A hospital's gait laboratory treats children with cerebral palsy who walk in a crouch because their knees do not straighten in stance. It needs a powered knee-ankle exoskeleton, a pair of leg braces that helps the knees to extend while the child does the walking and the balancing. The laboratory builds the pairs for its own treadmill study, each fitted to one child, and its therapists fit and service them.

The reference child weighs 20 kg, with 278 mm from knee axis to ankle axis and the ankle 90 mm above the floor in shoes. The knees pass close together, so between them there is room only for a cuff and its strap. An existing cabinet beside the treadmill holds the 24 V supply, two current-limited servo drives (5 A continuous, 15 A peak), amplifiers and stop button. It must receive knee angle, assisting torque and foot contact. Use is indoors, dry, with sweat and daily wiping.

The laboratory has an orthotic workshop and a general machine shop. Outside firms cast, mould, weld, form, print, grind, harden and plate for it, and catalogue suppliers deliver in small lots.

| Need | Target or limit |
|---|---|
| Volume | 10 pairs a year |
| Parts and shop time | €12,000 a pair |
| Knee torque | 16.1 N m in bursts; 3.5 N m in each step of a 30-minute session |
| Knee speed, unloaded | 314 deg/s |
| Motor power | 90 W a knee |
| Knee flexion | 0 to at least 100 deg |
| Extension limit | settable to 25 deg short of straight, in steps of 10 deg or less |
| Ankle, free | at least 15 deg down, 35 deg up |
| Ankle, held at a right angle | yields 8 deg or less at 18 N m |
| Mass of the pair, with shoes | 4.0 kg or less |
| Outward from the skin at the knee | 95 mm or less |
| Openings to moving drive parts | 5 mm or less |
| Taking the drive off the cuffs | by hand |

## Design

**1. What loads the brace**

The knee drive sets most sizes. The ankle has its own case: a 20 kg child on the forefoot puts 196 N at about 90 mm, or 18 N m, on a held ankle. The braces need no pelvic frame, because the child balances.

**2. Power the knee, leave the ankle passive**

A second gearmotor at each ankle would add about 250 g a leg. That takes the pair from 3.52 to 4.02 kg, over the limit, with the mass where it swings most, and it costs two more drives. The ankle gets an adjustable elastic stop instead.

**3. Keep the motor out of the 95 mm**

Gearhead, motor and encoder are 40 + 49 + 9 = 98 mm long. On the knee axis and pointing outward, they alone break the limit. I put them 112 mm from the knee axis, forward and a little up, pointing inward across the front of the leg. They end 98 mm inside the frame plate, while the thigh shell's inner side lies about 116 mm inside it, so the knees can pass.

A chain brings the torque back. With 8 and 28 teeth and an 89:1 planetary gearhead the ratio is 89 x 28/8 = 311.5.

- Speed: 16,300 rpm / 311.5 = 52.3 rpm, or 314 deg/s, unloaded.
- Torque at 3.82 A: 0.014 N m/A x 3.82 x 311.5 x 0.67 = 11.2 N m. The efficiency of 0.67 is an estimate.
- 16.1 N m takes 5.5 A. The drives are limited to 5.8 A, which gives 16.9 N m.
- The gearhead then sees 16.9/3.5 = 4.8 N m and the chain's small loss, so I order the version for 5 N m peak and 3.3 N m continuous.

ANSI 25 chain runs on a 28.4 mm pitch radius, so 16.1 N m pulls 570 N against a breaking load of about 3.5 kN. Sprockets of 10 and 35 teeth give the same ratio, but the chain's outer radius grows from 31.3 to 38.3 mm. The shank's cheek passes at 32.5 mm and would have to move down.

The chain runs 10.9 mm from the gearhead's face. A cranked 7075 strut therefore carries the shaft's outer end in a second bearing and runs back to a bearing at the knee. A roller in a slot takes up slack on the run that is loose when the drive extends the knee.

**4. Measure all of the torque**

Large sprocket, torque sensor, outer cheek and shank upright are bolted in series. The sprocket and the inner cheek each turn on their own 6800 bearing on one 10 mm pivot. If the cheek were fixed to the sprocket, part of the torque would bypass the sensor. The sensor is rated 22 N m.

The reaction returns through the frame plate to the thigh bracket by two 5 mm dowels 28 mm apart: 16.9/0.028 = 600 N each. One dowel sits in a slot that points at the other, so both always enter.

The uprights are 19 x 5 mm 6061 bar. Even if the full moment reached the 6 mm catch hole, the stress would be 16,900/291 = 58 MPa. Their two M4 screws, 11 mm apart, take 1,540 N each if friction and the seat's sides carry nothing.

**5. A stop that does not trust the controller**

A current or angle limit in software alone can fail, so there is a mechanical stop. A hardened pin on the inner cheek, 24.5 mm from the axis, runs in a curved slot of the bracket. The slot ends at 115 deg of flexion. A steel block in it limits extension to 0, 7.5, 15, 22.5 or 30 deg short of straight, set by one dog-point screw. A buffer cushions the last 1.6 deg of extension before metal meets metal. At 16.9 N m the pin pushes with 690 N, which is 72 MPa of shear on the screw's 3.5 mm point. At the drives' full 15 A it would be 44 N m and 186 MPa. The screw takes that, but it is twice the sensor's rating and 2.5 times the gearhead's peak, so the 5.8 A limit must be set in the drives, out of the controller's reach.

**6. An ankle that is free or held**

A stainless stirrup on the foot shell turns in an aluminium housing on the shank shell. Its two lobes meet hardened plungers, each backed by a polyurethane tube in a screwed cartridge. Backed off, they allow 20 deg down and 41 deg up. Screwed in, they hold a right angle. At 18 N m the front lobe acts 11.5 mm from the axis, so the plunger takes 1,565 N. The 8 mm pivot bears in both cheeks of the housing, at 23 MPa in double shear.

**7. Cuffs for one child, drive off by hand**

Polypropylene shells are formed over casts of the leg. Carbon laminate would be lighter, but it costs more labour and cannot be reheated to relieve a sore spot. The uprights slide into printed release blocks, two to each thigh and shank shell and 57 mm apart. Lifting the spring catches frees them. A 20 deg ramp on each upright lifts the catches on the way in. The catch nearer the knee is wider than the first hole that passes it, so it cannot drop in early.

**8. Cables that bend with the knee**

One sleeved tether a leg is tied to a bracket on the thigh upright, so a pull does not reach the plugs. Motor, Hall sensors and encoder use a 15-pole connector, with two contacts for each motor phase. The torque sensor's lead has a spare turn for flexion. The foot sensor, a strip under the insole, has a lead down the calf with a plug behind the knee.

**Making ten pairs without hard tools**

- Shells: polypropylene sheet, formed, trimmed, drilled, edges buffed. Open fronts and spreading sides let them leave the cast.
- Thigh brackets, cheeks, strut and ankle housing: milled 7075. Frame plate: milled 6061, flat with every hole right through, so that one part serves both legs, turned over.
- Uprights and stirrup: cut flat, bent, drilled. The stirrup is then hardened.
- Pivots, catches, plungers, cartridges, sleeves: turned.
- Large sprocket: milled C45. Small sprocket: 16MnCr5, broached and case-hardened.
- Release blocks and caps: printed PA12. Guards: printed ABS.
- Pads: cut foam, and felt on the straps. Straps: cut and sewn webbing.
- Bought: gearmotors, chain, torque and foot sensors, bearings, connectors, screws, shoes.

**Assembly and service**

1. Fit releases, straps and ankle joint to the shells. Stick the pads on last, because a driver holds each post by its slot.
2. Press the dowels into the bracket, lay in stop block and buffer, and screw on the frame plate. Set the stop, then add upright and spacer.
3. Press bearing and pivot into the large sprocket and bolt on the sensor.
4. Mount gearmotor, small sprocket and sensor group. Close the chain with the knee half bent and set the tensioner.
5. Add inner cheek, retainer, shank upright, outer cheek, strut and guard, then the harness.
6. Slide the uprights into the cuffs until the catches drop. To remove them, part the foot lead's plug and lift the catches.

**Check against the brief**

- Volume: met; no piece needs a mould or die beyond the casts of the leg.
- Cost: not costed; prices and shop hours have to be added up against the €12,000 before release. The passive ankle, shared frame plate, formed shells and printed guards serve it.
- Burst torque: 16.1 N m at 5.5 A by calculation; to be tested, because the efficiency is estimated.
- Session torque: 3.5 N m takes 1.2 A, a tenth of the copper loss at 3.82 A; to be tested for temperature.
- Speed: not shown. 314 deg/s is the bare motor at a full 24 V, and drag takes the knee below it; it falls further under torque. A large sprocket of 27 teeth would give 326 deg/s, with 5.7 A for 16.1 N m, and has to be worked out before release.
- Power: met by the motor's rating, 90 W a knee, but only in bursts under the 1.2 A long-term limit below.
- Knee flexion: met, 0 to 115 deg.
- Extension limit: met, to 30 deg in 7.5 deg steps.
- Free ankle: met, 20 and 41 deg.
- Held ankle: to be tested; the estimate is 5.5 deg at 18 N m for the polyurethane alone, which leaves 2.5 deg for the give of the shells.
- Mass: met, 3.52 kg, with 480 g left for the chain cover described below.
- Outward at the knee: met standing, 79 mm to the knee bolt and 85 mm to the sensor cable's spare turn. The cable's path in deep flexion is to be tested.
- Openings: missed. The plate's window is shielded to under 4 mm, but the chain is open behind the knee, where the cheek sweeps through. Staff must keep hands away. That is not enough for a chain that pulls 570 N: before the model is released for making, a cover must close the gap to 5 mm at every knee angle and leave at least 100 deg of flexion. Its form is still to be worked out: the cheek passes 1.2 mm outside the chain, too close for a fixed wall between them, and a rigid cover on the shank would run into the guard as the knee bends. The model doesn't have this cover yet.
- Removal by hand: met, without tools. One cuff has to be unstrapped first, because the two uprights slide out in opposite directions, and both catches of a cuff are lifted together.
- Signals: torque and foot contact are wired to the cabinet. Knee angle comes from the motor's encoder, which only counts from switch-on, so a start routine that zeroes it at the extension stop has still to be worked out.
- Sweat and wiping: not shown. Chain, sprockets and bearings are not stainless and need an oiling routine, and the pads need a closed-cell foam.

Weak spots, of which I accept only the last as it stands:

- The gearhead works near the top of its class, and its shaft keeps an estimated 330 to 385 N of chain pull. The supplier must confirm both before release, or a stronger gearhead has to go in.
- Long runs at full continuous current may overheat the motor, and its bare case can then burn the child or a therapist. I therefore set the drives' long-term current limit to 1.2 A, the session's own need, which shortens runs at high torque. Before a child walks in the braces, the temperature test must show that the case is safe to touch at that current.
- There is no brake, so the stop button takes away the knee's support. A child therefore walks in the braces only under an overhead fall harness, hung slack so that it carries nothing in normal walking. A treadmill without one must be given it first.
- The release caps hold by a small barb, but carry no load.

design.py (build123d, millimetres) builds the pieces and their assembly, and ends with product, the parts list, where each made piece names the folder of its shop programs. Its other words: bodies: what moves as one, the first standing still; joins: how the copies of a body hold; joints: a tree, each at 0 in the pose drawn; stops: copies that meet at the end of a range; couples: gears, screws, belts and cables; springs: their two ends; cables: drawn only; order: each copy with the way it comes from, and how far; show: about six seconds of the product at work; stands: false if it is held, hung or bolted down; bends: pressed aside as the other moves; part_of: the larger machine; yearly: how many are made in a year; spec: the ratings, loads, sizes and flows of such a product; drives: what moves each axis; balances: it walks, flies, swims or balances; unit: two parts of one bought reducer or screw. Part 1 of 4:

FILE: design.py
"""Pediatric knee-ankle exoskeleton: a pair of leg braces, each with a chain-driven knee and a passive ankle.

Pieces are drawn for the left leg in the frame of their link: X rearward, Y along the link, Z outward.
Z = 0 is the inner face of the frame plate. The right leg is the mirror image.
"""
from functools import cache
from math import acos, asin, atan2, cos, degrees, hypot, pi, radians, sin, sqrt, tan

from build123d import *


ANKLE_X, ANKLE_Y, ANKLE_HEIGHT = 4, -278, 90
ARM_ANGLE = 75
KNEE_FLEXION, KNEE_TORQUE = 115, 16.1
PLANTAR, DORSAL = 20, 41
LEFT_THIGH_LEAN, LEFT_SHANK_LEAN = 19.5, 12
RIGHT_SHANK_LEAN, RIGHT_FOOT_PITCH, RIGHT_YAW = 27, 18, -21
RIGHT_ANKLE = (135, 350, 133)

# Threads and screw holes
PITCHES = {2.5: 0.45, 3: 0.5, 4: 0.7, 5: 0.8, 8: 0.75}  # the M8 is a fine thread
CLEAR = {2.5: 2.9, 3: 3.4, 4: 4.5, 5: 5.5}
SINK_D, SUNK_HEAD_D = 9.1, 8.96  # ISO 10642 M4
SINK = (SINK_D - SUNK_HEAD_D) / 2
WASHER_T = 0.8  # ISO 7089 M4
CLOSE_M4 = 4.2
LEAD_IN, EDGE = 0.4, 0.3

# Chain stage, ANSI 25
PITCH, BUSH_D, PIN_D, LINK_R, LINK_T, LINK_GAP, CHAIN_W = 6.35, 3.3, 2.3, 2.9, 0.75, 3.2, 7.8
LARGE_TEETH, SMALL_TEETH, LINKS = 28, 8, 54
TOOTH_W, TOOTH_SEAT_R, TOOTH_Z = 2.8, 1.7, 9.5
TOOTH_RELIEF, TOOTH_RELIEF_H = 0.8, 2.2  # the side relief of ISO 606, cut as a cone
CHAIN_Z = TOOTH_Z + TOOTH_W / 2
MOTOR_Y = 112
SPROCKET_T, SPIGOT_D, SPIGOT_H = 6, 24, 1.5
NECK_D, NECK_TOP, NECK_R, COLLAR_D, COLLAR_TOP, BOSS_L, SET_SCREW_Z = 10, 5.5, 0.5, 14, 11, 3.5, 8.25
KEY_W, KEY_L, KEY_SUNK, KEYWAY_DEPTH = 2, 14, 1.2, 1  # DIN 6885 A
KEY_Z = TOOTH_Z + (COLLAR_TOP - BOSS_L) / 2
ROLLER_Y, ROLLER_D, ROLLER_W, ROLLER_PLAY = 50, 8, 8.4, 0.05
SLEEVE_D, SLEEVE_L, SLEEVE_FLANGE_T = 6, 9.4, 0.8
SLEEVE_KEY, SLEEVE_KEY_DEPTH = 4.05, 3  # for an ISO 2936 key of 4

# Gearmotor
MOTOR_D, GEARHEAD_L, MOTOR_L, ENCODER_L, GEARHEAD_RATIO = 22, 40, 49, 9, 89
PILOT_D, PILOT_H, FACE_R, SHAFT_D, SHAFT_PLAY, SHAFT_L = 12, 2, 8.5, 6, 0.02, 26
TORQUE_CONSTANT, RATED_AMPS, PEAK_AMPS, EFFICIENCY = 0.014, 3.82, 5.8, 0.67  # N m/A; gearhead and chain together
FACE_HOLES = [(FACE_R * sin(radians(a)), FACE_R * cos(radians(a))) for a in range(0, 360, 60)]
PLUG_Y, PLUG_TURN = -20, 30

# Frame plate and thigh bracket
PLATE_T, PLATE_R, PLATE_TIP_R = 5, 31.5, 14.5
WINDOW_Y, WINDOW_L, WINDOW_W, WINDOW_R = 36, 18, 26, 4
PLATE_SPARE_HOLE = (-9, 71)
SLOT_ENDS = (8, 22)  # the roller takes up 4.1 mm of chain, or 1.2 %, before the chain nears the oval spacer
HUB_R, HUB_T, HUB_SCREW_R, HUB_STEP_Y = 22, 6, 15.5, 30
SOCKET_W, SOCKET_T, THIGH_SOCKET_TOP = 25, 8, 58
THIGH_SCREWS = (42, 53)
DOWEL_D, DOWEL_L, DOWEL_R, DOWEL_PRESS = 5, 12, 14, 0.02  # ISO 8734; two carry the knee's torque from the plate to the bracket
DOWEL_ANGLE, DOWEL_SLOT_L, DOWEL_SLOT_W = 135, 6, DOWEL_D + 0.03  # the plate takes one dowel in a reamed hole and the other in a slot

# Knee stop: a pin of the inner cheek, with its buffer, runs in a T-slot of the thigh bracket, which the frame plate closes.
# The slot's rear end stops flexion, and a block in it stops extension: the buffer cushions the last 1.6 degrees, and then the pin meets the block's nose.
# A dog-point screw, in one of two threads of the block and one of four holes of the plate, sets the block to 0, 7.5, 15, 22.5 or 30 degrees short of straight.
# It is drawn at 0, where the slot's front end keeps it from going further.
STOP_R, STOP_ANGLE, STOP_PIN_TOP = 24.5, -75, -0.5
TRACK_W, TRACK_DEPTH, SLIT_W, STOP_PLAY = 9.4, 4.5, 5.4, 0.2
BUFFER_D, BUFFER_BORE, BUFFER_L, BUFFER_SQUEEZE = 9, 4.8, 4, 0.7
STOP_STEP, NOSE_ENDS = 7.5, (1.5, 6.6)
STOP_SCREW_L, DOG_D, DOG_L, DOG_HOLE = 8, 3.5, 2.5, 3.6  # ISO 4028 M5

# Knee pivot, for 6800 bearings with C3 clearance
PIVOT_D, BEARING_D, BEARING_W, SHOULDER_D, LIP_D = 10, 19, 5, 12.5, 16.5
PIVOT_GAP, PIVOT_TAP, PIVOT_DRILL = 1, 10, 13
PIVOT_SLIDE_D = PIVOT_D - 0.02  # f7; it slides through the H7 bores of plate and bracket, and the retainer's bolt clamps the stack
SEAT_PRESS = 0.01  # M7, for the outer ring of every bearing
SEAT_D, JOURNAL_D = BEARING_D - SEAT_PRESS, PIVOT_D + 0.005  # the journal is k5
RETAINER_D, RETAINER_T, RETAINER_BOSS, CONDYLE_PAD_T = 30, 5, 1.5, 6
BOLT_HEAD_T, BOLT_RECESS_D = 3.5, 13  # ISO 4017 M5 lies flush, with room for its socket wrench
INNER_BEARING_Z = -HUB_T - PIVOT_GAP - BEARING_W
RETAINER_Z = INNER_BEARING_Z - RETAINER_BOSS - RETAINER_T

# Torque sensor and cheeks
SENSOR_D, SENSOR_L, SENSOR_INNER_R, SENSOR_OUTER_R, SOCKET_ANGLE = 42, 25, 16, 13, 45
SENSOR_Z = TOOTH_Z + SPROCKET_T
CHEEK_Z, CHEEK_T, CHEEK_SPIGOT_D = SENSOR_Z + SENSOR_L, 4, 16
SHANK_X, SHANK_SOCKET_END = 10.5, -65
WEB_Y, WEB_T, FLANGE_T, NOTCH_R = -32.5, 6, 3.5, 4.5
ROOT_R, EDGE_R = 2, 3
SHANK_SCREWS = (-47.5, -58.5)
INNER_HUB_R, INNER_BACK = 14, -13
NUT_PLATE_W, NUT_PLATE_T, NUT_PLATE_SUNK, NUT_PLATE_PLAY = 10, 4, 1.5, 0.5

# Strut, spacer and guard
STRUT_W, STRUT_T, STRUT_Z, BAR_Z, RISER_Y = 14, 4, CHEEK_Z + CHEEK_T + 1, 21, 41
STRUT_BEARING_BORE, STRUT_BEARING_D, STRUT_BEARING_W, STRUT_FLANGE_D, STRUT_FLANGE_T, KNEE_EYE_R = 8, 12, 3.5, 13.6, 0.8, 8  # MF128ZZ
SHAFT_BEARING_D, SHAFT_BEARING_W, BEARING_FLANGE_D, BEARING_FLANGE_T, EYE_R = 13, 5, 15, 1.1, 9.5  # F686ZZ in the strut's eye
STRUT_BEARING_Z = STRUT_Z + STRUT_T + STRUT_FLANGE_T - STRUT_BEARING_W
TRUNNION_D, TRUNNION_TOP = STRUT_BEARING_BORE - 0.01, STRUT_BEARING_Z + STRUT_BEARING_W - 0.1  # g6, and short of the ring that the knee bolt clamps
SHIM_D, SHIM_BORE, SHIM_T = 9.2, 5.1, 1
SPACER_W, SPACER_X, SPACER_SCREWS, SPARE_HOLES = 8, -2, (72, 86), (93, 98)  # the spacer stands aside from the tensioned run
LOW_HEAD_D, LOW_HEAD_T = 8, 1.5
GUARD_SCREW_Y, GUARD_STEP_Y, GUARD_LOW, GUARD_HIGH = 57, 47.5, 18, 28
GUARD_UPPER_END, GUARD_LOWER_END, GUARD_END_R = 2, 12, 8
TONGUE_SCREW_Y, TONGUE_PEG_Y, TONGUE_PEG_D = 63, 51, 3
SHIELD_W, SHIELD_CLEAR, SHIELD_LEG_TIP = 20, 0.8, 3  # it leaves gaps of under 4 in the plate's window
GUARD_WALL, GUARD_STEP_WALL, GUARD_GAP, GUARD_RECESS = 2, 4, 0.5, 1.8

# Uprights
BAR_W, BAR_T, BAR_PLAY, BAR_ARCH = 19, 5, 0.3, 2.5
JOGGLE, JOGGLE_ANGLE, JOGGLE_R, JOGGLE_AT = 6.5, 15, 20, 80
THIGH_BAR, SHANK_BAR = (34, 228), (37, 240)
BAR_FACE, BAR_Z_LIMB = BAR_T - SOCKET_T, -SOCKET_T - JOGGLE
RAMP_DEPTH, RAMP_ANGLE = 2.5, 20  # the end lifts the catches as it slides in
CATCH_HOLES = (6, 5)  # the catch nearer the knee is the wider, and rides over the other's hole

# Quick releases
BLOCK_L, BLOCK_W, BLOCK_H, BLOCK_R = 38, 25, 17, 2.5
THIGH_BLOCKS, SHANK_BLOCKS = (136, 193), (-146, -203)
CATCH_Y, BLOCK_SCREW_Y, PIP_Y, PIP_D = 11, -8, 1.8, 2
BLOCK_FLOOR, TUNNEL_PLAY, PEG_D, PEG_H, POCKET_D = 3.5, 0.6, 11, 2.5, 7
TIP_PLAY, TIP_EDGE, TIP_L, CATCH_COLLAR_D, CATCH_COLLAR_T, STEM_D, STEM_THREAD, CATCH_LIFT = 0.2, 0.2, 2.1, 6.6, 1, 3.6, 3.6, 2.8
KNOB_D = 6
KNOB_FOOT_T, KNOB_NECK_D, KNOB_NECK_TOP = 0.6, 3.6, 3
KNOB_THREAD, KNOB_TAP, RELIEF_D, RELIEF_W = 2.5, 4.1, 1.9, 1.1
CATCH_Z = BLOCK_FLOOR + BAR_T + 0.2
SPRING_D, SPRING_WIRE, SPRING_FITTED, SPRING_FREE, SPRING_COILS = 5.2, 0.45, 6.2, 9.5, 3.5
CAP_W, CAP_L, CAP_T = 11, 15, 1
CAP_HOLE_D, PRONG_W, PRONG_T, PRONG_L, BARB, BARB_AT = 9.4, 4, 0.9, 6.7, 0.35, 4.8

# Shells; their sides do not wrap inward ahead of the uprights
WALL, LEAST_WALL = 3, 2.7  # fittings are placed for the thickest wall that forming leaves, and the shells drawn with the thinnest
BACK_THICKER = 1.05  # the back of a cuff meets the cast first, and is drawn least
DRAFT = 1.5  # an open shell springs off its cast
SEAT = BAR_Z_LIMB - BLOCK_FLOOR
SPREAD = tan(radians(2 * DRAFT))
# rows: Y, width inside, X of the back, X where the outer and the inner side begin to curve
THIGH_ROWS = [(10, 92, 47, 6, -8), (84, 92, 47, 6, -8), (130, 100, 51, 7, -8), (180, 108, 58, 7, -10), (225, 108, 64, 7, -10), (260, 108, 66, 7, -10)]
SHANK_ROWS = [(-330, 66, 42, 21, 20), (-255, 66, 42, 21, 20), (-222, 66, 37, 17, 6), (-190, 69, 37, 17, 1), (-150, 78, 41, 17, 0), (-106, 84, 46, 17, 4),
              (-92, 84, 48, 17, 4), (-80, 84, 52, 17, 4), (-60, 84, 61, 17, 4), (-20, 84, 68, 17, 4)]  # the top flares away from the calf
THIGH_FRONT, SHANK_FRONT = -35, -16
# trim lines: X, Y, corner radius
THIGH_TRIM = [(THIGH_FRONT, 232, 8), (THIGH_FRONT, 37, 8), (-4, 37, 14), (20, 63, 40), (75, 78, 0), (75, 226, 0), (25, 236, 150)]
SHANK_TRIM = [(SHANK_FRONT, -50, 8), (SHANK_FRONT, -222, 30), (-29, -243, 14), (-14, -295, 17), (22, -295, 17), (22, -231, 12), (75, -231, 0), (75, -80, 0), (44, -80, 25), (18, -50, 22)]
BRIM_R = 1.5  # the skin side of the calf's rim
POST_D, POST_L, POST_HEAD_D, POST_HEAD_T, POST_HOLE, SKEW_HOLE = 5, 2.5, 10, 2, 5.1, 5.4  # a post ends short of the wall, so its screw clamps the shell
PAD_T, INSOLE_T, POST_PAD_W = 4, 3, 20
PADS = {"thigh": (-33, 6, 50, 226), "shank": (-14, 17, -247, -60), "stirrup": (-22, 26, -59, -36)}  # X and Y from, to

# Foot shell, about the ankle axis
FOOT_SIDE, FOOT_MEDIAL, FOOT_SOLE, FOOT_CORNER, HEEL_DEPTH = SEAT - WALL - 1.5, -83.8, -69, 11, 25
FOOT_ROWS = [(-69, 55), (-50, 51), (-30, 45), (-10, 40), (10, 37), (34, 34), (90, 14)]  # Y, X of the back
# the back is scooped out, so that the tendon is free when the toes point down
FOOT_TRIM = [(-150, -85, 0), (70, -85, 0), (70, 6, 0), (28, 6, 10), (18, 26, 6), (7, 26, 6), (1, 19, 10), (-22, 17, 12), (-30, -28, 30), (-64, -65, 15), (-150, -65, 0)]
FOOT_WALL = 2.6  # the thinnest that its deeper draw leaves
FLARE_AT, FLARE_SLOPE, ARCH_AT, ARCH_LEAN, ARCH_SLOPE, FOOT_BLEND = -23, 1, 22, 1, 0.1, 12
# The side walls end behind the ball; from there the footplate lies flat, for a foot up to 72 broad.
# Plans: X, distance outward from the middle of the heel, corner radius
FOOT_PLAN = [(70, -50, 0), (70, 58, 0), (-60, 58, 0), (-146, 68, 30), (-146, -7, 38), (-60, -26, 0), (-60, -50, 0)]
INSOLE_PLAN = [(41, -16, 16), (41, 19, 16), (-39, 19, 36), (-80, 60, 20), *FOOT_PLAN[3:4], (-146, -5, 38), (0, -17, 60)]
FOOT_MID = (FOOT_SIDE + FOOT_MEDIAL) / 2
# The foot sensor is a strip from the heel to the ball, measured along itself from the middle of the heel. Its plug lies outside the shell.
HEEL_X, FSR_TURN, FSR_ENDS, FSR_W, FSR_T, FSR_TAIL_W, FSR_PLUG, FSR_PLUG_T = 25, 11, (-128, 12), 15, 0.4, 7, (29, 35), 3
HEEL_SLOT_X, HEEL_SLOT_W, HEEL_SLOT_H, HEEL_SLOT_ASIDE = 40, 14, 4.5, -4.5

# Ankle joint
HOUSING_R, HOUSING_TOP, HOUSING_TOP_W, HOUSING_T, HOUSING_BEVEL, FACET_X, FACET_ANGLE = 18, 20, 34, 13, 1, 11.5, 30
TANG_W, TANG_T, TANG_TOP, TANG_SCREWS = 18, 3.3, 55, (38, 49)
HOUSING_BOSS_D = 16  # it stands in the shell, and takes the ankle's moment with the tang's posts
CLEVIS_W, CLEVIS_TOP = 3.2, 9.5
CHANNEL_X, STUB_D, STUB_L = 12, 6, 6
# The ankle is drawn set free. Each adjuster is a cartridge, whose reamed and greased bore confines a tubular rod of 55 Shore D behind a steel plunger.
# The rod can swell only inward, so it stiffens: 320 N at 0.4 mm, 880 N at 0.8 mm, and a stance's 18 N m at 1.05 mm, or 5.5 degrees. It is solid at 1.6 mm.
# Screwed in 4.7 mm behind and 9.1 mm in front, the adjusters hold the ankle elastically at a right angle; 1 mm more locks it. A ball-end key passes the upright's end.
ADJUSTER_D, ADJUSTER_L, ADJUSTER_BORE, ADJUSTER_THREAD, CHANNEL_END = 8, 13, 5.5, 24, -6
STUB_KEY, STUB_KEY_DEPTH, STUB_DRILL = 3.05, 3.5, 3  # for an ISO 2936 key of 3
ROD_D, ROD_BORE, ROD_L = 5.6, 2.9, 8.5
PLUNGER_D, PLUNGER_L, PLUNGER_PROUD, POINT_D, POINT_L = 5.4, 4.5, 1.5, 3, 1.5
LOBE_AT, LOBE_R, LOBE_RISE, VALLEY_R = 13.5, 4.5, 4, 1.5  # a lobe stands LOBE_RISE degrees above the axis at the end of the range
PLUNGER_Y = LOBE_AT * sin(radians(LOBE_RISE)) + LOBE_R
STIRRUP_T, STIRRUP_HEAD_R, STIRRUP_NECK, STIRRUP_PLATE, STIRRUP_END = 3, 7.5, 18, (-21.5, 25.5, 21), -58  # the plate's front, back and height
STIRRUP_CRANK_AT, STIRRUP_CRANK, STIRRUP_BEND_R = 18, 35, 4.5
STIRRUP_SCREWS = [(x, y) for x in (-16, 20) for y in (-42.5, -53)]
STIRRUP_Z = SEAT + (HOUSING_T - STIRRUP_T) / 2
ANKLE_CAP_D, ANKLE_CAP_T = 18, 1.8  # the cap lies flush
ANKLE_PIN_D, ANKLE_PIN_PLAY, ANKLE_PIN_SEAT = 8, 0.02, 1.5  # H7/f7; the pin bears in both cheeks of the clevis, and its screw only keeps it in
ANKLE_BUSH_D, ANKLE_BUSH_BORE, BUSH_PRESS = 10, 8.1, 0.05  # pressing closes the bore to a running fit
INNER_PLATE_W, INNER_PLATE_T, INNER_SCREW = 14, 1.5, (3, -27)
INNER_PIN_D, INNER_PIN_L, INNER_HEAD_D, INNER_HEAD_T, INNER_HOLE = 7, 5.2, 12, 1, 7.5
PIVOT_POST_L = WALL  # the inner pivot's screw tightens metal to metal, and the plate's other screw clamps the shell

# Straps
WEBBING_W, WEBBING_T, FOLD_R, KINK, RIVET_BACK, TAB_BACK, TAB_END_R = 38, 1.5, 1.5, 62, 11, 21, 10
EYE_RUN, LOOP_PITCH, LOOP_WIRE, STRAP_PAD_T = 7, 9, 2.6, 4
HOOK_LAP, HOOK_T = 50, 0.9  # the webbing has a loop face, on which the hook tape at its end holds about 150 N
STRAPS = {"upper": (201, THIGH_FRONT, 108), "knee": (60, THIGH_FRONT, 92), "shin": (-84, SHANK_FRONT, 84)}  # Y, shell edge, width inside
STRAP_PAD_W = {"knee": 50, "shin": 60}

# Connectors, D-subminiature shell size A
CONNECTOR_AT, CONNECTOR_TURN, CONNECTOR_Z = (-14.5, 69), -6, 2.5
HOOD_L, HOOD_W, HOOD_EARS, HOOD_NECK, HOOD_T, HOOD_EAR_L, HOOD_GAP, JACK_SPACING = 36, 31, 42, 17, 15, 7, 3, 33.3
HOOD_SCREW, HOOD_SEAM = (8.5, 22), 0.4

# Harness; the runs of the tethers are X and Y on the thigh, from the tie outward
TETHER_D, MOTOR_CABLE_D, LOOP_D, BRANCH_D, LEAD_D, RED_CORE_D, LEAD_ROOM_D = 14, 9, 11, 4, 2.5, 2.2, 3.5
TETHERS = ([(99, 61), (157, 39), (202, 24), (250, 20)], [(119, 60), (193, 47), (250, 34), (295, 35)])
ANCHOR_T, ANCHOR_ROOT_W, ANCHOR_TAIL_W, ANCHOR_NECK_W, ANCHOR_SCREWS = 3, 20, 12, 8, (63.5, 73.5)  # the bracket to which the tether is tied
CONNECTOR_PAD_AT, CONNECTOR_PAD = (14, 68), (19, 18)
TIE_AT, TIE_W, TIE_T = (56, 66, BAR_FACE + ANCHOR_T + TETHER_D / 2), 4.8, 1
SENSOR_PLUG_D, SENSOR_SOCKET_L, SENSOR_PLUG_L = 7, 2, 6
COIL_AT, COIL_R, COIL_TURN, COIL_PITCH = (26, 58, 39), 19, 35, 11  # the spare turn of the torque sensor's cable, which deep flexion draws out; it keeps the bends over 4 diameters
LEAD_PLUG_AT, LEAD_PLUG_L = (59, 29, 5), 16
LEAD_BOW = 25  # the foot sensor's lead stands outward above the shoe, and full dorsiflexion draws this slack in
TAPE_Y, TAPE_W, TAPE_T, TAPE_SPAN, LEAD_SHARE = -94, 24, 0.6, (0.15, 0.85), 0.52

# Shoes; rows: Y, toe, heel, half widths at the ball (outer, inner) and at the ankle (outer, inner)
TOE_OUT = 14
SOLE_ROWS = [(-91, -182, 67, 47, 45, 36, 39), (-82, -187, 73, 51, 49, 41, 44), (-70, -188, 72, 51, 50, 42, 46), (-54, -186, 66, 49, 48, 42, 46)]
UPPER_ROWS = [(-82, -181, 68, 47, 45, 39, 42), (-68, -183, 66, 48, 47, 41, 44), (-56, -180, 61, 47, 47, 44, 46), (-46, -164, 57, 44, 47, 48, 48),
              (-37, -133, 54, 41, 47, 52, 50), (-22, -108, 51, 40, 45, 56, 50), (-6, -88, 49, 40, 43, 57, 49), (12, -68, 47, 42, 43, 57, 48)]
WELT = [(-200, -52), (-180, -63), (-155, -77), (-115, -80), (-30, -70), (30, -66), (90, -66)]
COLLAR, COLLAR_DROP = [(-100, 14), (-76, 2), (-56, -3), (-38, -3), (-12, -18), (10, -24), (30, -18), (52, -4), (70, 0)], 0.16
GROOVE_PITCH, GROOVE_DEPTHS = 20, (5, 8)
PIPING_H, PIPING_OUT, TOE_CAP_OUT = 4, 1.2, 0.6
TOE_CAP = [(-200, -38), (-165, -52), (-135, -60), (-118, -70), (-112, -85)]
EYELET, EYELET_D = (-40, -11), 3


# ---------------------------------------------------------------- construction aids

def polar(radius, angle, centre=(0, 0)):
    return (centre[0] + radius * cos(radians(angle)), centre[1] + radius * sin(radians(angle)))


def level(z):
    return Plane.XY.offset(z)


def rounded(corners):
    """A polygon from (x, y, corner radius)."""
    with BuildSketch() as outline:
        with BuildLine():
            Polyline(*[c[:2] for c in corners], close=True)
        make_face()
        for x, y, radius in corners:
            if radius:
                fillet(outline.vertices().sort_by_distance((x, y, 0))[0], radius)
    face = outline.sketch.face()
    return Sketch([face if face.normal_at().Z > 0 else -face])


def turned(*profile):
    """A body of revolution about Z from (diameter, z)."""
    with BuildPart() as body:
        with BuildSketch(Plane.XZ):
            with BuildLine():
                Polyline(*[(d / 2, z) for d, z in profile], close=True)
            make_face()
        revolve(axis=Axis.Z)
    return body.part


def ring(outer, bore, length, edge=0.0):
    if not edge:
        return turned((bore, 0), (outer, 0), (outer, length), (bore, length))
    return turned((bore, 0), (outer - 2 * edge, 0), (outer, edge), (outer, length - edge), (outer - 2 * edge, length), (bore, length))


def mirrored(left):
    with BuildPart() as right:
        add(left)
        mirror(about=Plane.XY, mode=Mode.REPLACE)
    return right.part


def strip(moves, thickness):
    """The side view of a bent strip that starts along +x; moves: (straight, bend angle upward, inside radius)."""
    at, heading, under, over = Vector(0, thickness / 2), 0, [], []
    side = lambda point, angle, way: point + Vector(*polar(way * thickness / 2, angle + 90))
    for run, angle, radius in moves:
        if run:
            end = at + Vector(*polar(run, heading))
            for edges, way in ((under, -1), (over, 1)):
                edges.append(Edge.make_line(side(at, heading, way), side(end, heading, way)))
            at = end
        if angle:
            arm = (radius + thickness / 2) * (1 if angle > 0 else -1)
            centre = at + Vector(*polar(arm, heading + 90))
            spots = [(centre + Vector(*polar(arm, a - 90)), a) for a in (heading, heading + angle / 2, heading + angle)]
            for edges, way in ((under, -1), (over, 1)):
                edges.append(Edge.make_three_point_arc(*[side(p, a, way) for p, a in spots]))
            at, heading = spots[-1]
    ends = [Edge.make_line((0, 0), (0, thickness)), Edge.make_line(side(at, heading, -1), side(at, heading, 1))]
    return Face(Wire(under + over + ends))


def joggle(start, end, at, depth, angle, radius, thickness):
    """The moves of a strip that steps down by depth."""
    arm = 2 * radius + thickness
    slope = (depth - arm * (1 - cos(radians(angle)))) / sin(radians(angle))
    rest = end - at - arm * sin(radians(angle)) - slope * cos(radians(angle))
    return [(at - start, -angle, radius), (slope, angle, radius), (rest, 0, 0)]


def eased(rows, count):
    """Rows at even steps of their first column, on curves that never overshoot the given ones."""
    rates = [[(v - u) / (b[0] - a[0]) for u, v in zip(a, b)] for a, b in zip(rows, rows[1:])]
    slopes = [rates[0], *([2 * p * q / (p + q) if p * q > 0 else 0 for p, q in zip(a, b)] for a, b in zip(rates, rates[1:])), rates[-1]]
    out = []
    for i in range(count):
        y = rows[0][0] + (rows[-1][0] - rows[0][0]) * i / (count - 1)
        k = max(j for j in range(len(rows) - 1) if rows[j][0] <= y + 1e-9)
        h = rows[k + 1][0] - rows[k][0]
        t = (y - rows[k][0]) / h
        out.append([(1 + 2 * t) * (1 - t) ** 2 * a + t * (1 - t) ** 2 * h * p + t * t * (3 - 2 * t) * b + t * t * (t - 1) * h * q
                    for a, b, p, q in zip(rows[k], rows[k + 1], slopes[k], slopes[k + 1])])
    return out


def quarter(start, corner, end, fullness=0.56):
    return Edge.make_bezier(start, start + (corner - start) * fullness, end + (corner - end) * fullness, end)


def lead_in(diameter, z, way=1):
    """The chamfer at the mouth of a bore that opens toward way."""
    return turned((0, z), (diameter + 2 * LEAD_IN, z), (diameter, z - way * LEAD_IN), (0, z - way * LEAD_IN))


# ---------------------------------------------------------------- shells, pads and straps

def medial_z(width, x, grow=WALL):
    """The inner side of a cuff, which spreads toward the front so that it leaves its form."""
    return SEAT - WALL - width - grow + SPREAD * x


def cuff_section(row, grow, front):
    """Its edges: the outer side, the two quarters of the back, the inner side and the front."""
    y, width, back, outer_flat, inner_flat = row
    back += BACK_THICKER * grow - WALL
    outer = lambda x: Vector(x, y, SEAT - WALL + grow)
    inner = lambda x: Vector(x, y, medial_z(width, x, grow))
    apex = Vector(back, y, SEAT - WALL - width * 0.46)
    return [Edge.make_line(outer(front), outer(outer_flat)), quarter(outer(outer_flat), outer(back), apex), quarter(apex, inner(back), inner(inner_flat)),
            Edge.make_line(inner(inner_flat), inner(front)), Edge.make_line(inner(front), outer(front))]


def cuff_cast(rows, grow, front):
    """The cast of a thigh or shank, grown by grow."""
    return Solid.make_loft([Wire(cuff_section(row, grow, front)) for row in eased(rows, 32)])


def on_calf(y, share, lift):
    """A point over the shank shell, at a share of the way from its outer side round to its back."""
    curve = cuff_section(min(eased(SHANK_ROWS, 311), key=lambda row: abs(row[0] - y)), LEAST_WALL, -50)[1]
    return curve @ share + (curve % share).cross(Vector(0, 1, 0)) * lift


def foot_medial_z(x, y, grow=WALL):
    return FOOT_MEDIAL + WALL - grow - SPREAD * (y - x) / sqrt(2)


def foot_section(row, grow, reach):
    """Its edges, from the outer side round the heel to the inner side; the forefoot turns out."""
    y, back = row
    flat, apex_x, top = back - HEEL_DEPTH, back - 1.1 * (WALL - grow), FOOT_SIDE - WALL + grow
    outer = lambda x, out=0: Vector(x, y, top + out)
    inner = lambda x, out=0: Vector(x, y, foot_medial_z(x, y, grow) + out)
    flare = min(FLARE_AT, flat - 12) + grow * (hypot(1, FLARE_SLOPE) - 1) / FLARE_SLOPE
    arch = ARCH_AT - ARCH_LEAN * (y - FOOT_SOLE) - grow * (hypot(1, ARCH_SLOPE, ARCH_SLOPE * ARCH_LEAN) - 1) / ARCH_SLOPE
    apex = Vector(apex_x, y, FOOT_MID)
    lateral = lambda run: outer(flare - FOOT_BLEND - run, FLARE_SLOPE * run)
    medial = lambda run: inner(arch - FOOT_BLEND - run, ARCH_SLOPE * run)
    return [Edge.make_line(lateral(reach), lateral(FOOT_BLEND)), quarter(lateral(FOOT_BLEND), lateral(0), outer(flare)), Edge.make_line(outer(flare), outer(flat)),
            quarter(outer(flat), outer(apex_x), apex), quarter(apex, inner(apex_x), inner(flat)), Edge.make_line(inner(flat), inner(arch)),
            quarter(inner(arch), medial(0), medial(FOOT_BLEND)), Edge.make_line(medial(FOOT_BLEND), medial(reach)), Edge.make_line(medial(reach), lateral(reach))]


def on_heel(y, share, lift):
    """A point over the foot shell, at a share of the way from its outer side round to its back."""
    curve = foot_section(min(eased(FOOT_ROWS, 160), key=lambda row: abs(row[0] - y)), WALL, 150)[3]
    return curve @ share + (curve % share).cross(Vector(0, 1, 0)) * lift


def foot_cast(grow, reach):
    """The cast of the foot, grown by grow."""
    with BuildPart() as cast:
        add(Solid.make_loft([Wire(foot_section(row, grow, reach)) for row in eased(FOOT_ROWS, 14)]))
        split(bisect_by=Plane.ZX.offset(FOOT_SOLE + WALL - grow))
        fillet(cast.faces().sort_by(Axis.Y)[0].edges().sort_by(Axis.X)[1:], FOOT_CORNER - WALL + grow)
    return cast.part


def strap_screw(strap):
    y, edge, _ = STRAPS[strap]
    return (edge + RIVET_BACK, y)


def release_holes(x, blocks):
    return {POST_HOLE: [(x, y + BLOCK_SCREW_Y) for y in blocks], PEG_D + 0.2: [(x, y + CATCH_Y) for y in blocks]}


def shell_holes(shell):
    """The holes in the outer and in the inner side, by diameter."""
    if shell == "thigh":
        outer, straps = release_holes(0, THIGH_BLOCKS), [strap_screw("upper"), strap_screw("knee")]
        outer[POST_HOLE] += straps
        return outer, {SKEW_HOLE: straps}
    if shell == "shank":
        outer = release_holes(SHANK_X, SHANK_BLOCKS)
        outer[POST_HOLE] += [strap_screw("shin"), *[(ANKLE_X, ANKLE_Y + y) for y in TANG_SCREWS]]
        outer[HOUSING_BOSS_D + 0.1] = [(ANKLE_X, ANKLE_Y)]
        return outer, {SKEW_HOLE: [strap_screw("shin")], INNER_HOLE: [(ANKLE_X, ANKLE_Y)]}
    return {POST_HOLE: STIRRUP_SCREWS}, {SKEW_HOLE: [(0, 0), INNER_SCREW]}


def formed_shell(wall, trim, holes):
    with BuildPart() as shell:
        add(wall)
        extrude(rounded(trim), amount=200, both=True, mode=Mode.INTERSECT)
        for side, way in zip(holes, (1, -1)):
            with BuildSketch(level(FOOT_MID)):
                for diameter, centres in side.items():
                    with Locations(*centres):
                        Circle(diameter / 2)
            extrude(amount=way * 100, mode=Mode.SUBTRACT)
    return shell.part


@cache
def make_left_thigh_shell():
    return formed_shell(cuff_cast(THIGH_ROWS, LEAST_WALL, -50) - cuff_cast(THIGH_ROWS, 0, -60), THIGH_TRIM, shell_holes("thigh"))


@cache
def calf_wall():
    """The wall under the top of the trim line, and the rounded faces of its rim."""
    cast, top = cuff_cast(SHANK_ROWS, 0, -60), SHANK_TRIM[-3:]
    with BuildPart() as wall:
        add(cuff_cast(SHANK_ROWS, LEAST_WALL, -50))
        add(cast, mode=Mode.SUBTRACT)
        extrude(rounded([*top, (-60, top[-1][1], 0), (-60, 0, 0), (top[0][0], 0, 0)]), amount=200, both=True, mode=Mode.SUBTRACT)
        on_rim = lambda shape: shape.center().Y > top[0][1] - BRIM_R
        fillet([e for e in wall.edges().filter_by(on_rim) if cast.distance_to(e @ 0.5) < 0.1], BRIM_R)
    return wall.part, wall.faces().filter_by(on_rim).filter_by(GeomType.BSPLINE)


@cache
def make_left_shank_shell():
    return formed_shell(calf_wall()[0], SHANK_TRIM, shell_holes("shank"))


def heel_slot():
    """The foot sensor's tail leaves by it, level with the footbed."""
    with BuildSketch(Plane.YZ.offset(HEEL_SLOT_X)) as slot:
        with Locations((FOOT_SOLE + WALL + HEEL_SLOT_H / 2 - 0.3, FOOT_MID + HEEL_SLOT_ASIDE)):
            SlotOverall(HEEL_SLOT_W, HEEL_SLOT_H, rotation=90)
    return slot.sketch


def footplate_outline():
    return Pos(0, 0, FOOT_MID) * Rot(90, 0, 0) * rounded(FOOT_PLAN)


@cache
def make_left_foot_shell():
    with BuildPart() as shell:
        add(formed_shell(foot_cast(FOOT_WALL, 170) - foot_cast(0, 200), FOOT_TRIM, shell_holes("foot")))
        extrude(footplate_outline(), amount=ANKLE_HEIGHT, both=True, mode=Mode.INTERSECT)
        extrude(heel_slot(), amount=HEEL_DEPTH, mode=Mode.SUBTRACT)
    return shell.part


def make_right_thigh_shell():
    return mirrored(make_left_thigh_shell())


def make_right_shank_shell():
    return mirrored(make_left_shank_shell())


def make_right_foot_shell():
    return mirrored(make_left_foot_shell())


def pad_outline(name):
    """Self-adhesive liners; between them they cover the head of every post, and the knee's retainer."""
    with BuildSketch() as outline:
        if name == "post":
            SlotOverall(WEBBING_W, POST_PAD_W)
        elif name == "condyle":
            Circle(RETAINER_D / 2)
            Circle(BOLT_RECESS_D / 2, mode=Mode.SUBTRACT)
        elif name == "ankle":
            with Locations((0, -INNER_SPAN / 2)):
                SlotCenterToCenter(INNER_SPAN, POST_PAD_W, rotation=90)
        else:
            x0, x1, y0, y1 = PADS[name]
            with Locations(((x0 + x1) / 2, (y0 + y1) / 2)):
                RectangleRounded(x1 - x0, y1 - y0, 6)
    return outline.sketch


def liner(name, thickness=PAD_T):
    with BuildPart() as pad:
        extrude(pad_outline(name), amount=thickness)
    return pad.part


def make_thigh_pad():
    return liner("thigh")


def make_shank_pad():
    return liner("shank")


def make_stirrup_pad():
    return liner("stirrup")


def make_ankle_pad():
    return liner("ankle")


def make_post_pad():
    return liner("post")


def make_condyle_pad():
    return liner("condyle", CONDYLE_PAD_T)


def make_insole():
    with BuildPart() as insole:
        extrude(rounded(INSOLE_PLAN), amount=INSOLE_T)
    return insole.part


def eye(gap=0.05):
    """Webbing folded round a bar of the loop and laid back on itself: its moves, and the length that they take."""
    mid, over = FOLD_R + WEBBING_T / 2, radians(40)
    run = (FOLD_R - WEBBING_T / 2 - gap + mid * (2 * cos(over) - 1)) / sin(over)
    return (180 + degrees(over), FOLD_R), (run, -degrees(over), FOLD_R), 2 * mid * sin(over) + run * cos(over), WEBBING_T + gap


def tab_moves():
    fold, back, length, lift = eye()
    return [(TAB_BACK, -KINK, WALL), (EYE_RUN, *fold), back, (EYE_RUN - length, KINK, WALL + lift), (TAB_BACK, 0, 0)]


def strap_arc(strap):
    """The arc of a strap across the front of the limb, as (forward, Z): centre, radius, and the angles about the centre at which it begins and ends."""
    _, edge, width = STRAPS[strap]
    along, inward = Vector(*polar(1, -KINK)), Vector(*polar(1, -KINK - 90))
    start = Vector(-edge, SEAT - WALL) - inward * WALL + along * (2 * EYE_RUN + LOOP_PITCH)
    corner = Vector(-edge, medial_z(width, edge)) + Vector(*polar(WALL, 90 - 2 * DRAFT))
    reach, run = start - corner, 2
    radius = (WALL ** 2 + run ** 2 - reach.dot(reach)) / (2 * (reach.dot(inward) + WALL))
    centre = start + inward * radius
    end = degrees(atan2((corner - centre).Y, (corner - centre).X) + atan2(run, radius - WALL))
    return centre, radius, 90 - KINK, end


def hem_moves():
    """A strap's screwed end is folded back on itself and box-stitched."""
    fold, (run, *back), length, _ = eye()
    return [(TAB_BACK - length, *back), (run, *fold)]


def strap_moves(strap):
    _, radius, start, end = strap_arc(strap)
    fold, back, length, lift = eye(HOOK_T)
    return [*hem_moves(), (TAB_BACK, -(end + 90 + 2 * DRAFT), WALL), (2, end - start, radius), (EYE_RUN, *fold), back,
            (EYE_RUN - length, degrees(HOOK_LAP / radius), radius + lift)]


def tab_plan(length):
    """A tab laid flat."""
    with BuildSketch() as outline:
        RectangleRounded(WEBBING_W, length, TAB_END_R, align=(Align.CENTER, Align.MIN))
    return outline.sketch


def webbing(moves, hole=RIVET_BACK):
    """Its screw goes through two layers."""
    with BuildPart() as band:
        extrude(Plane.YZ * strip(moves, WEBBING_T), amount=WEBBING_W / 2, both=True)
        with Locations((0, hole)):
            Hole(CLEAR[4] / 2, 3 * WEBBING_T)
    return band.part


def make_strap_tab():
    with BuildPart() as tab:
        add(webbing(tab_moves(), TAB_BACK - RIVET_BACK))
        with BuildSketch():
            Rectangle(WEBBING_W, TAB_END_R, align=(Align.CENTER, Align.MIN))
            add(tab_plan(TAB_BACK), mode=Mode.SUBTRACT)
        extrude(amount=3 * WEBBING_T, mode=Mode.SUBTRACT)
    return tab.part


def make_upper_strap():
    return webbing(strap_moves("upper"))


def make_knee_strap():
    return webbing(strap_moves("knee"))


def make_shin_strap():
    return webbing(strap_moves("shin"))


def hook_tape(strap):
    """It is sewn to the strap's end, which is pulled through the loop and pressed back on the strap."""
    radius = strap_arc(strap)[1]
    with BuildPart() as tape:
        extrude(Plane.YZ * strip([(0, -degrees(HOOK_LAP / radius), radius + WEBBING_T)], HOOK_T), amount=WEBBING_W / 2, both=True)
    return tape.part


def strap_pad_moves(strap):
    _, radius, start, end = strap_arc(strap)
    return [(0, -(start - end - 8), radius - STRAP_PAD_T)]


def strap_pad(strap):
    with BuildPart() as pad:
        extrude(Plane.YZ * strip(strap_pad_moves(strap), STRAP_PAD_T), amount=STRAP_PAD_W[strap] / 2, both=True)
    return pad.part


def make_knee_strap_pad():
    return strap_pad("knee")


def make_shin_strap_pad():
    return strap_pad("shin")


# ---------------------------------------------------------------- uprights and quick releases

def upright_moves(start, end):
    return joggle(start, end, JOGGLE_AT, JOGGLE, JOGGLE_ANGLE, JOGGLE_R, BAR_T)


def upright_outline(start, end):
    with BuildSketch() as outline:
        with BuildLine():
            Polyline((BAR_W / 2, end - BAR_ARCH), (BAR_W / 2, start), (-BAR_W / 2, start), (-BAR_W / 2, end - BAR_ARCH))
            ThreePointArc((-BAR_W / 2, end - BAR_ARCH), (0, end), (BAR_W / 2, end - BAR_ARCH))
        make_face()
        fillet(outline.vertices(), 1.5)
    return outline.sketch


def upright(start, end, screws, screw_d, catches):
    with BuildPart() as bar:
        extrude(Plane.YZ * Pos(start, 0) * strip(upright_moves(start, end), BAR_T), amount=BAR_W / 2, both=True)
        extrude(upright_outline(start, end), amount=20, both=True, mode=Mode.INTERSECT)
        with Locations(*[(0, y) for y in screws]):
            Hole(screw_d / 2)
        for y, diameter in zip(catches, CATCH_HOLES):
            with Locations((0, y)):
                Hole(diameter / 2)
        with BuildSketch(Plane.YZ):
            with Locations((end, BAR_T - JOGGLE)):
                Polygon((0, 0), (-RAMP_DEPTH / tan(radians(RAMP_ANGLE)), 0), (0, -RAMP_DEPTH), align=None)
        extrude(amount=BAR_W, both=True, mode=Mode.SUBTRACT)
    return bar.part


THIGH_CATCHES = [y + CATCH_Y for y in THIGH_BLOCKS]
SHANK_CATCHES = [-y - CATCH_Y for y in SHANK_BLOCKS]


def make_thigh_upright():
    return upright(*THIGH_BAR, THIGH_SCREWS + ANCHOR_SCREWS, 4, THIGH_CATCHES)


def make_shank_upright():
    return upright(*SHANK_BAR, [-y for y in SHANK_SCREWS], CLEAR[4], SHANK_CATCHES)


def cap_outline(play=0.0):
    with BuildSketch() as outline:
        SlotOverall(CAP_L + play, CAP_W + play, rotation=90)
    return outline.sketch


def make_release_block():
    ceiling, collar_top = BLOCK_FLOOR + BAR_T + TUNNEL_PLAY, CATCH_Z + CATCH_COLLAR_T
    undercut, ledge = CAP_HOLE_D + 2 * BARB + 0.6, BLOCK_H - CAP_T - BARB_AT + 0.1
    with BuildPart() as block:
        with BuildSketch():
            RectangleRounded(BLOCK_W, BLOCK_L, BLOCK_R)
        extrude(amount=BLOCK_H)
        with BuildSketch(Plane.XZ):
            add(rounded([(-BLOCK_W / 2, 0, 0), (BLOCK_W / 2, 0, 0), (BLOCK_W / 2, BLOCK_H, 2 * BLOCK_R), (-BLOCK_W / 2, BLOCK_H, 2 * BLOCK_R)]))
        extrude(amount=BLOCK_L, both=True, mode=Mode.INTERSECT)
        with BuildSketch(Plane.YZ):
            add(rounded([(-BLOCK_L / 2, 0, 0), (BLOCK_L / 2, 0, 0), (BLOCK_L / 2, ceiling + 2, 0), (BLOCK_L / 2 - BLOCK_R, BLOCK_H, BLOCK_R),
                         (BLOCK_R - BLOCK_L / 2, BLOCK_H, BLOCK_R), (-BLOCK_L / 2, ceiling + 2, 0)]))
        extrude(amount=BLOCK_W, both=True, mode=Mode.INTERSECT)
        with BuildSketch(Plane.YZ):  # the tunnel, with flared mouths
            half, mouth = BLOCK_L / 2, 2 * LEAD_IN
            Polygon((-half, BLOCK_FLOOR - mouth), (mouth - half, BLOCK_FLOOR), (half - mouth, BLOCK_FLOOR), (half, BLOCK_FLOOR - mouth),
                    (half, ceiling + mouth), (half - mouth, ceiling), (mouth - half, ceiling), (-half, ceiling + mouth), align=None)
        extrude(amount=(BAR_W + TUNNEL_PLAY) / 2, both=True, mode=Mode.SUBTRACT)
        with Locations((0, CATCH_Y)):  # the peg that locates it in the shell, and the pocket of the catch
            add(turned((0, 0), (PEG_D, 0), (PEG_D, LEAD_IN - PEG_H), (PEG_D - 2 * LEAD_IN, -PEG_H), (0, -PEG_H)))
            add(turned((0, -PEG_H), (POCKET_D, -PEG_H), (POCKET_D, collar_top + CATCH_LIFT), (SPRING_D + 0.4, collar_top + CATCH_LIFT),
                       (SPRING_D + 0.4, collar_top + SPRING_FITTED), (STEM_D + 0.4, collar_top + SPRING_FITTED), (STEM_D + 0.4, BLOCK_H), (0, BLOCK_H)), mode=Mode.SUBTRACT)
        with Locations((0, BLOCK_SCREW_Y)):
            add(turned((0, 0), (CLEAR[4], 0), (CLEAR[4], BLOCK_FLOOR - (SINK_D - CLEAR[4]) / 2), (SINK_D, BLOCK_FLOOR), (CAP_HOLE_D, BLOCK_FLOOR),
                       (CAP_HOLE_D, ceiling), (undercut, ceiling), (undercut, ledge - BARB - 0.3), (CAP_HOLE_D, ledge), (CAP_HOLE_D, BLOCK_H), (0, BLOCK_H)), mode=Mode.SUBTRACT)
        extrude(Pos(0, BLOCK_SCREW_Y, BLOCK_H) * cap_outline(0.6), amount=-CAP_T, mode=Mode.SUBTRACT)
        with BuildSketch(level(BLOCK_H)):  # the groove that lets a nail under the cap
            with Locations((0, CATCH_Y - 8.5)):
                SlotOverall(9, 3.5, rotation=90)
            with Locations((0, PIP_Y)):
                Circle(PIP_D / 2, mode=Mode.SUBTRACT)
        extrude(amount=-1.5, mode=Mode.SUBTRACT)
    return block.part


def make_release_cap():
    """Two prongs snap into the block; their barbs slope both ways, and they stand across the groove, so prying the cap off bends them no further."""
    outer, tip = CAP_HOLE_D - 0.2, CAP_HOLE_D + 2 * BARB
    inner = outer - 2 * PRONG_T
    with BuildPart() as cap:
        add(turned((inner, 0), (outer, 0), (outer, 0.1 - BARB_AT), (tip, -BARB_AT - BARB), (tip, -BARB_AT - 2.5 * BARB), (outer - 0.2, -PRONG_L), (inner, -PRONG_L)))
        Box(CAP_W, PRONG_W, 2 * PRONG_L, mode=Mode.INTERSECT)
        extrude(cap_outline(), amount=CAP_T)
    return cap.part


STEM_TOP = BLOCK_H - CATCH_Z

def catch_profile(hole):
    tip = hole - TIP_PLAY
    return [(tip - 2 * TIP_EDGE, -TIP_L), (tip, TIP_EDGE - TIP_L), (tip, 0), (CATCH_COLLAR_D, 0), (CATCH_COLLAR_D, CATCH_COLLAR_T), (STEM_D, CATCH_COLLAR_T),
            (STEM_D, STEM_TOP), (RELIEF_D, STEM_TOP), (RELIEF_D, STEM_TOP + RELIEF_W), (KNOB_THREAD, STEM_TOP + RELIEF_W),
            (KNOB_THREAD, STEM_TOP + STEM_THREAD - EDGE), (KNOB_THREAD - 2 * EDGE, STEM_TOP + STEM_THREAD)]


def make_wide_catch_pin():
    return turned((0, -TIP_L), *catch_profile(CATCH_HOLES[0]), (0, STEM_TOP + STEM_THREAD))


def make_catch_pin():
    return turned((0, -TIP_L), *catch_profile(CATCH_HOLES[1]), (0, STEM_TOP + STEM_THREAD))


def make_catch_spring():
    return ring(SPRING_D, SPRING_D - 2 * SPRING_WIRE, SPRING_FITTED)


# ---------------------------------------------------------------- knee frame

def taper(root, tip):
    """The outline round the knee axis and the motor axis."""
    lean = degrees(asin((root - tip) / MOTOR_Y))
    with BuildSketch() as outline:
        with BuildLine():
            knee = ThreePointArc(polar(root, 180 - lean), (0, -root), polar(root, lean))
            motor = ThreePointArc(polar(tip, lean, (0, MOTOR_Y)), (0, MOTOR_Y + tip), polar(tip, 180 - lean, (0, MOTOR_Y)))
            Line(knee @ 1, motor @ 0)
            Line(motor @ 1, knee @ 0)
        make_face()
    return outline.sketch


def window_outline():
    with BuildSketch() as outline:
        with Locations((0, WINDOW_Y)):
            RectangleRounded(WINDOW_W, WINDOW_L, WINDOW_R)
    return outline.sketch


def tensioner_slot(way):
    """There is one beside each run of the chain."""
    with BuildSketch() as outline:
        with Locations((way * sum(SLOT_ENDS) / 2, ROLLER_Y)):
            SlotOverall(SLOT_ENDS[1] - SLOT_ENDS[0], CLEAR[4])
    return outline.sketch


HUB_SCREWS = [polar(HUB_SCREW_R, a) for a in (0, 90, 180, 270)]
PLATE_SCREWS = [polar(HUB_SCREW_R, a - ARM_ANGLE) for a in (0, 90, 180, 270)]
SOCKET_FRONT, SOCKET_REAR = SHANK_X - SOCKET_W / 2, SHANK_X + SOCKET_W / 2
DOWELS, PLATE_DOWELS = ([polar(DOWEL_R, a - turn) for a in (DOWEL_ANGLE, DOWEL_ANGLE + 180)] for turn in (0, ARM_ANGLE))
STOP_PIN = polar(STOP_R, STOP_ANGLE)
STOP_THREADS = (-3 * STOP_STEP, -6 * STOP_STEP)  # degrees from the pin
STOP_HOLES = [polar(STOP_R, STOP_ANGLE + STOP_THREADS[0] + 2 * k * STOP_STEP - ARM_ANGLE) for k in (0, 1, 2, -1)]
TRACK_ENDS = (STOP_ANGLE + STOP_THREADS[1], STOP_ANGLE + KNEE_FLEXION - degrees((TRACK_W - BUFFER_D) / 2 / STOP_R))
SPACER_HOLES = [(SPACER_X, y) for y in SPACER_SCREWS]
MOTOR_SCREWS = [(x, MOTOR_Y + y) for x, y in FACE_HOLES]


def dowel_slot():
    """It points at the other dowel's hole, so its flanks take the torque and its length the scatter of their distance."""
    with BuildSketch() as outline:
        with Locations(PLATE_DOWELS[1]):
            SlotOverall(DOWEL_SLOT_L, DOWEL_SLOT_W, rotation=DOWEL_ANGLE - ARM_ANGLE)
    return outline.sketch


def make_frame_plate():
    """One plate serves both legs, turned over."""
    with BuildPart() as plate:
        extrude(taper(PLATE_R, PLATE_TIP_R), amount=PLATE_T)
        extrude(window_outline(), amount=PLATE_T, mode=Mode.SUBTRACT)
        chamfer(plate.faces().filter_by(Plane.XY).edges(), EDGE)
        extrude(dowel_slot(), amount=PLATE_T, mode=Mode.SUBTRACT)
        for way in (1, -1):
            extrude(tensioner_slot(way), amount=PLATE_T, mode=Mode.SUBTRACT)
        for diameter, centres in ((PIVOT_D, [(0, 0)]), (PILOT_D, [(0, MOTOR_Y)]), (DOWEL_D, PLATE_DOWELS[:1]), (DOG_HOLE, STOP_HOLES),
                                  (CLEAR[4], PLATE_SCREWS + SPACER_HOLES), (CLEAR[3], [PLATE_SPARE_HOLE]), (CLEAR[2.5], MOTOR_SCREWS)):
            with Locations(*centres):
                Hole(diameter / 2)
        for diameter, y in ((PIVOT_D, 0), (PILOT_D, MOTOR_Y)):
            with Locations((0, y)):
                add([lead_in(diameter, PLATE_T), lead_in(diameter, 0, -1)], mode=Mode.SUBTRACT)
    return plate.part


def track(width, ends=TRACK_ENDS):
    """A slot along the stop pin's path."""
    with BuildSketch() as outline:
        with BuildLine(mode=Mode.PRIVATE) as path:
            CenterArc((0, 0), STOP_R, ends[0], ends[1] - ends[0])
        SlotArc(path.wire(), width)
    return outline.sketch


def bracket_outline():
    """The hub, the socket, and a lobe round the stop's track that lies flush with the plate's edge."""
    rim, (front, rear) = PLATE_R - STOP_R, TRACK_ENDS
    lean = degrees(acos((HUB_R - rim) / STOP_R))
    with BuildSketch() as outline:
        with BuildLine():
            CenterArc((0, 0), PLATE_R, front, rear - front)
            CenterArc((0, 0), HUB_R, rear + lean, 360 + front - rear - 2 * lean)
            for angle, turn in ((front, -lean), (rear, lean)):
                corner = CenterArc(polar(STOP_R, angle), rim, angle, turn)
                Line(corner @ 1, polar(HUB_R, angle + turn))
        make_face()
        with Locations((0, THIGH_SOCKET_TOP / 2)):
            RectangleRounded(SOCKET_W, THIGH_SOCKET_TOP, 1.5)
        fillet([v for v in outline.vertices() if abs(abs(v.X) - SOCKET_W / 2) < 0.01 and 0 < v.Y < HUB_STEP_Y], NOTCH_R + 1)
    return outline.sketch


@cache
def make_left_thigh_bracket():
    with BuildPart() as bracket:
        extrude(bracket_outline(), amount=-SOCKET_T)
        with BuildSketch(level(-HUB_T)):
            with Locations((0, HUB_STEP_Y)):
                Rectangle(3 * HUB_R, 3 * HUB_R, align=(Align.CENTER, Align.MAX))
        extrude(amount=-SOCKET_T, mode=Mode.SUBTRACT)
        extrude(Pos(0, 0, BAR_T - SOCKET_T) * channel(0, THIGH_BAR[0], 1), amount=-BAR_T, mode=Mode.SUBTRACT)
        extrude(track(TRACK_W), amount=-TRACK_DEPTH, mode=Mode.SUBTRACT)
        extrude(track(SLIT_W), amount=-HUB_T, mode=Mode.SUBTRACT)
        Hole(PIVOT_D / 2)
        add(lead_in(PIVOT_D, 0), mode=Mode.SUBTRACT)
        with Locations(*HUB_SCREWS):
            Hole(4 / 2)
        with Locations(*DOWELS):
            Hole((DOWEL_D - DOWEL_PRESS) / 2)
        with Locations(*[(0, y) for y in THIGH_SCREWS]):
            CounterSinkHole(CLEAR[4] / 2, SINK_D / 2, SOCKET_T, 90)
    return bracket.part


def make_right_thigh_bracket():
    return mirrored(make_left_thigh_bracket())


def stop_block_outline():
    """The pin stops on +X, where the flat end has squeezed the buffer."""
    with BuildSketch() as outline:
        add(track(TRACK_W - STOP_PLAY, (STOP_THREADS[1], 0)))
        split(bisect_by=Plane.XZ.offset(BUFFER_D / 2 - BUFFER_SQUEEZE))
    return outline.sketch


def stop_nose_outline():
    """It runs in the slit and reaches past the buffer, with a seat for the pin."""
    with BuildSketch() as outline:
        add(track(SLIT_W - 2 * STOP_PLAY, (STOP_THREADS[0], 0)))
        with Locations((STOP_R, -sum(NOSE_ENDS) / 2)):
            Rectangle(TRACK_W, NOSE_ENDS[1] - NOSE_ENDS[0], mode=Mode.INTERSECT)
        with Locations((STOP_R, 0)):
            Circle(DOWEL_D / 2, mode=Mode.SUBTRACT)
    return outline.sketch


@cache
def make_left_stop_block():
    """Its screw's shoulder bears on the plate, and jacks it against the lips of the track."""
    with BuildPart() as block:
        with BuildSketch(level(-TRACK_DEPTH)):
            add(stop_block_outline())
        extrude(amount=TRACK_DEPTH - STOP_PLAY)
        with BuildSketch(level(-HUB_T)):
            add(stop_nose_outline())
        extrude(amount=HUB_T - TRACK_DEPTH)
        with Locations(*[polar(STOP_R, a) for a in STOP_THREADS]):
            Hole(5 / 2)
    return block.part


def make_right_stop_block():
    return mirrored(make_left_stop_block())


def channel(x, y, way):
    """The seat of an upright, which ends at y and runs out toward way; its corners take the cutter's radius."""
    half = (BAR_W + BAR_PLAY) / 2
    return rounded([(x - half, y - way, 2.2), (x + half, y - way, 2.2), (x + half, y + way * 40, 0), (x - half, y + way * 40, 0)])


def tangent_point(radius, point, way):
    return polar(radius, degrees(atan2(point[1], point[0]) + way * acos(radius / hypot(*point))))


def inner_cheek_outline():
    front = (SOCKET_FRONT, -sqrt(INNER_HUB_R ** 2 - SOCKET_FRONT ** 2))
    rear_end = (SOCKET_REAR, WEB_Y)
    rear = tangent_point(INNER_HUB_R, rear_end, 1)
    with BuildSketch() as outline:
        with BuildLine():
            ThreePointArc(rear, (0, INNER_HUB_R), front)
            Polyline(front, (SOCKET_FRONT, SHANK_SOCKET_END), (SOCKET_REAR, SHANK_SOCKET_END), rear_end, rear)
        make_face()
        for corner, radius in ((front, NOTCH_R + 1), (rear_end, 8), ((SOCKET_FRONT, SHANK_SOCKET_END), 1.5), ((SOCKET_REAR, SHANK_SOCKET_END), 1.5)):
            fillet(outline.vertices().sort_by_distance((*corner, 0))[0], radius)
    return outline.sketch


def make_stop_buffer():
    return ring(BUFFER_D, BUFFER_BORE, BUFFER_L)


def nut_plate_outline(play=0.0):
    with BuildSketch() as outline:
        with Locations((0, sum(SHANK_SCREWS) / 2)):
            SlotCenterToCenter(SHANK_SCREWS[0] - SHANK_SCREWS[1], NUT_PLATE_W + play, rotation=90)
    return outline.sketch


SHANK_HOLES = [(SHANK_X, y) for y in SHANK_SCREWS]


@cache
def make_left_inner_cheek():
    with BuildPart() as cheek:
        extrude(Pos(0, 0, INNER_BACK) * inner_cheek_outline(), amount=BAR_FACE - BAR_PLAY - INNER_BACK)
        with BuildSketch(level(-HUB_T - PIVOT_GAP)):
            with Locations((0, WEB_Y)):
                Rectangle(80, 60, align=(Align.CENTER, Align.MIN))
        extrude(amount=BAR_T, mode=Mode.SUBTRACT)
        extrude(Pos(0, 0, -SOCKET_T) * channel(SHANK_X, -SHANK_BAR[0], -1), amount=BAR_T, mode=Mode.SUBTRACT)
        extrude(Pos(SHANK_X, 0, INNER_BACK) * nut_plate_outline(NUT_PLATE_PLAY), amount=NUT_PLATE_SUNK, mode=Mode.SUBTRACT)
        with Locations((0, 0, -HUB_T - PIVOT_GAP)):
            CounterBoreHole(LIP_D / 2, SEAT_D / 2, BEARING_W)
        add(lead_in(SEAT_D, -HUB_T - PIVOT_GAP), mode=Mode.SUBTRACT)
        with Locations(*SHANK_HOLES):
            Hole(CLEAR[4] / 2)
        with Locations(STOP_PIN):
            Hole((DOWEL_D - DOWEL_PRESS) / 2)
    return cheek.part


def make_right_inner_cheek():
    return mirrored(make_left_inner_cheek())


def make_nut_plate():
    with BuildPart() as plate:
        extrude(nut_plate_outline(), amount=NUT_PLATE_T)
        with Locations(*[(0, y) for y in SHANK_SCREWS]):
            Hole(4 / 2)
    return plate.part


def outer_cheek_outline():
    front_end, rear_end, notch = (SOCKET_FRONT, WEB_Y), (SOCKET_REAR, WEB_Y + 3), polar(SENSOR_D / 2, -52)
    front = tangent_point(SENSOR_D / 2, front_end, -1)
    with BuildSketch() as outline:
        with BuildLine():
            ThreePointArc(notch, (0, SENSOR_D / 2), front)
            Polyline(front, front_end, (SOCKET_FRONT, SHANK_SOCKET_END), (SOCKET_REAR, SHANK_SOCKET_END), rear_end, notch)
        make_face()
        for corner, radius in ((notch, NOTCH_R + 1), (front_end, NOTCH_R + 1), (rear_end, 3), ((SOCKET_FRONT, SHANK_SOCKET_END), 1.5), ((SOCKET_REAR, SHANK_SOCKET_END), 1.5)):
            fillet(outline.vertices().sort_by_distance((*corner, 0))[0], radius)
    return outline.sketch


CHEEK_SCREWS = [polar(SENSOR_OUTER_R, a) for a in (45, 135, 225, 315)]
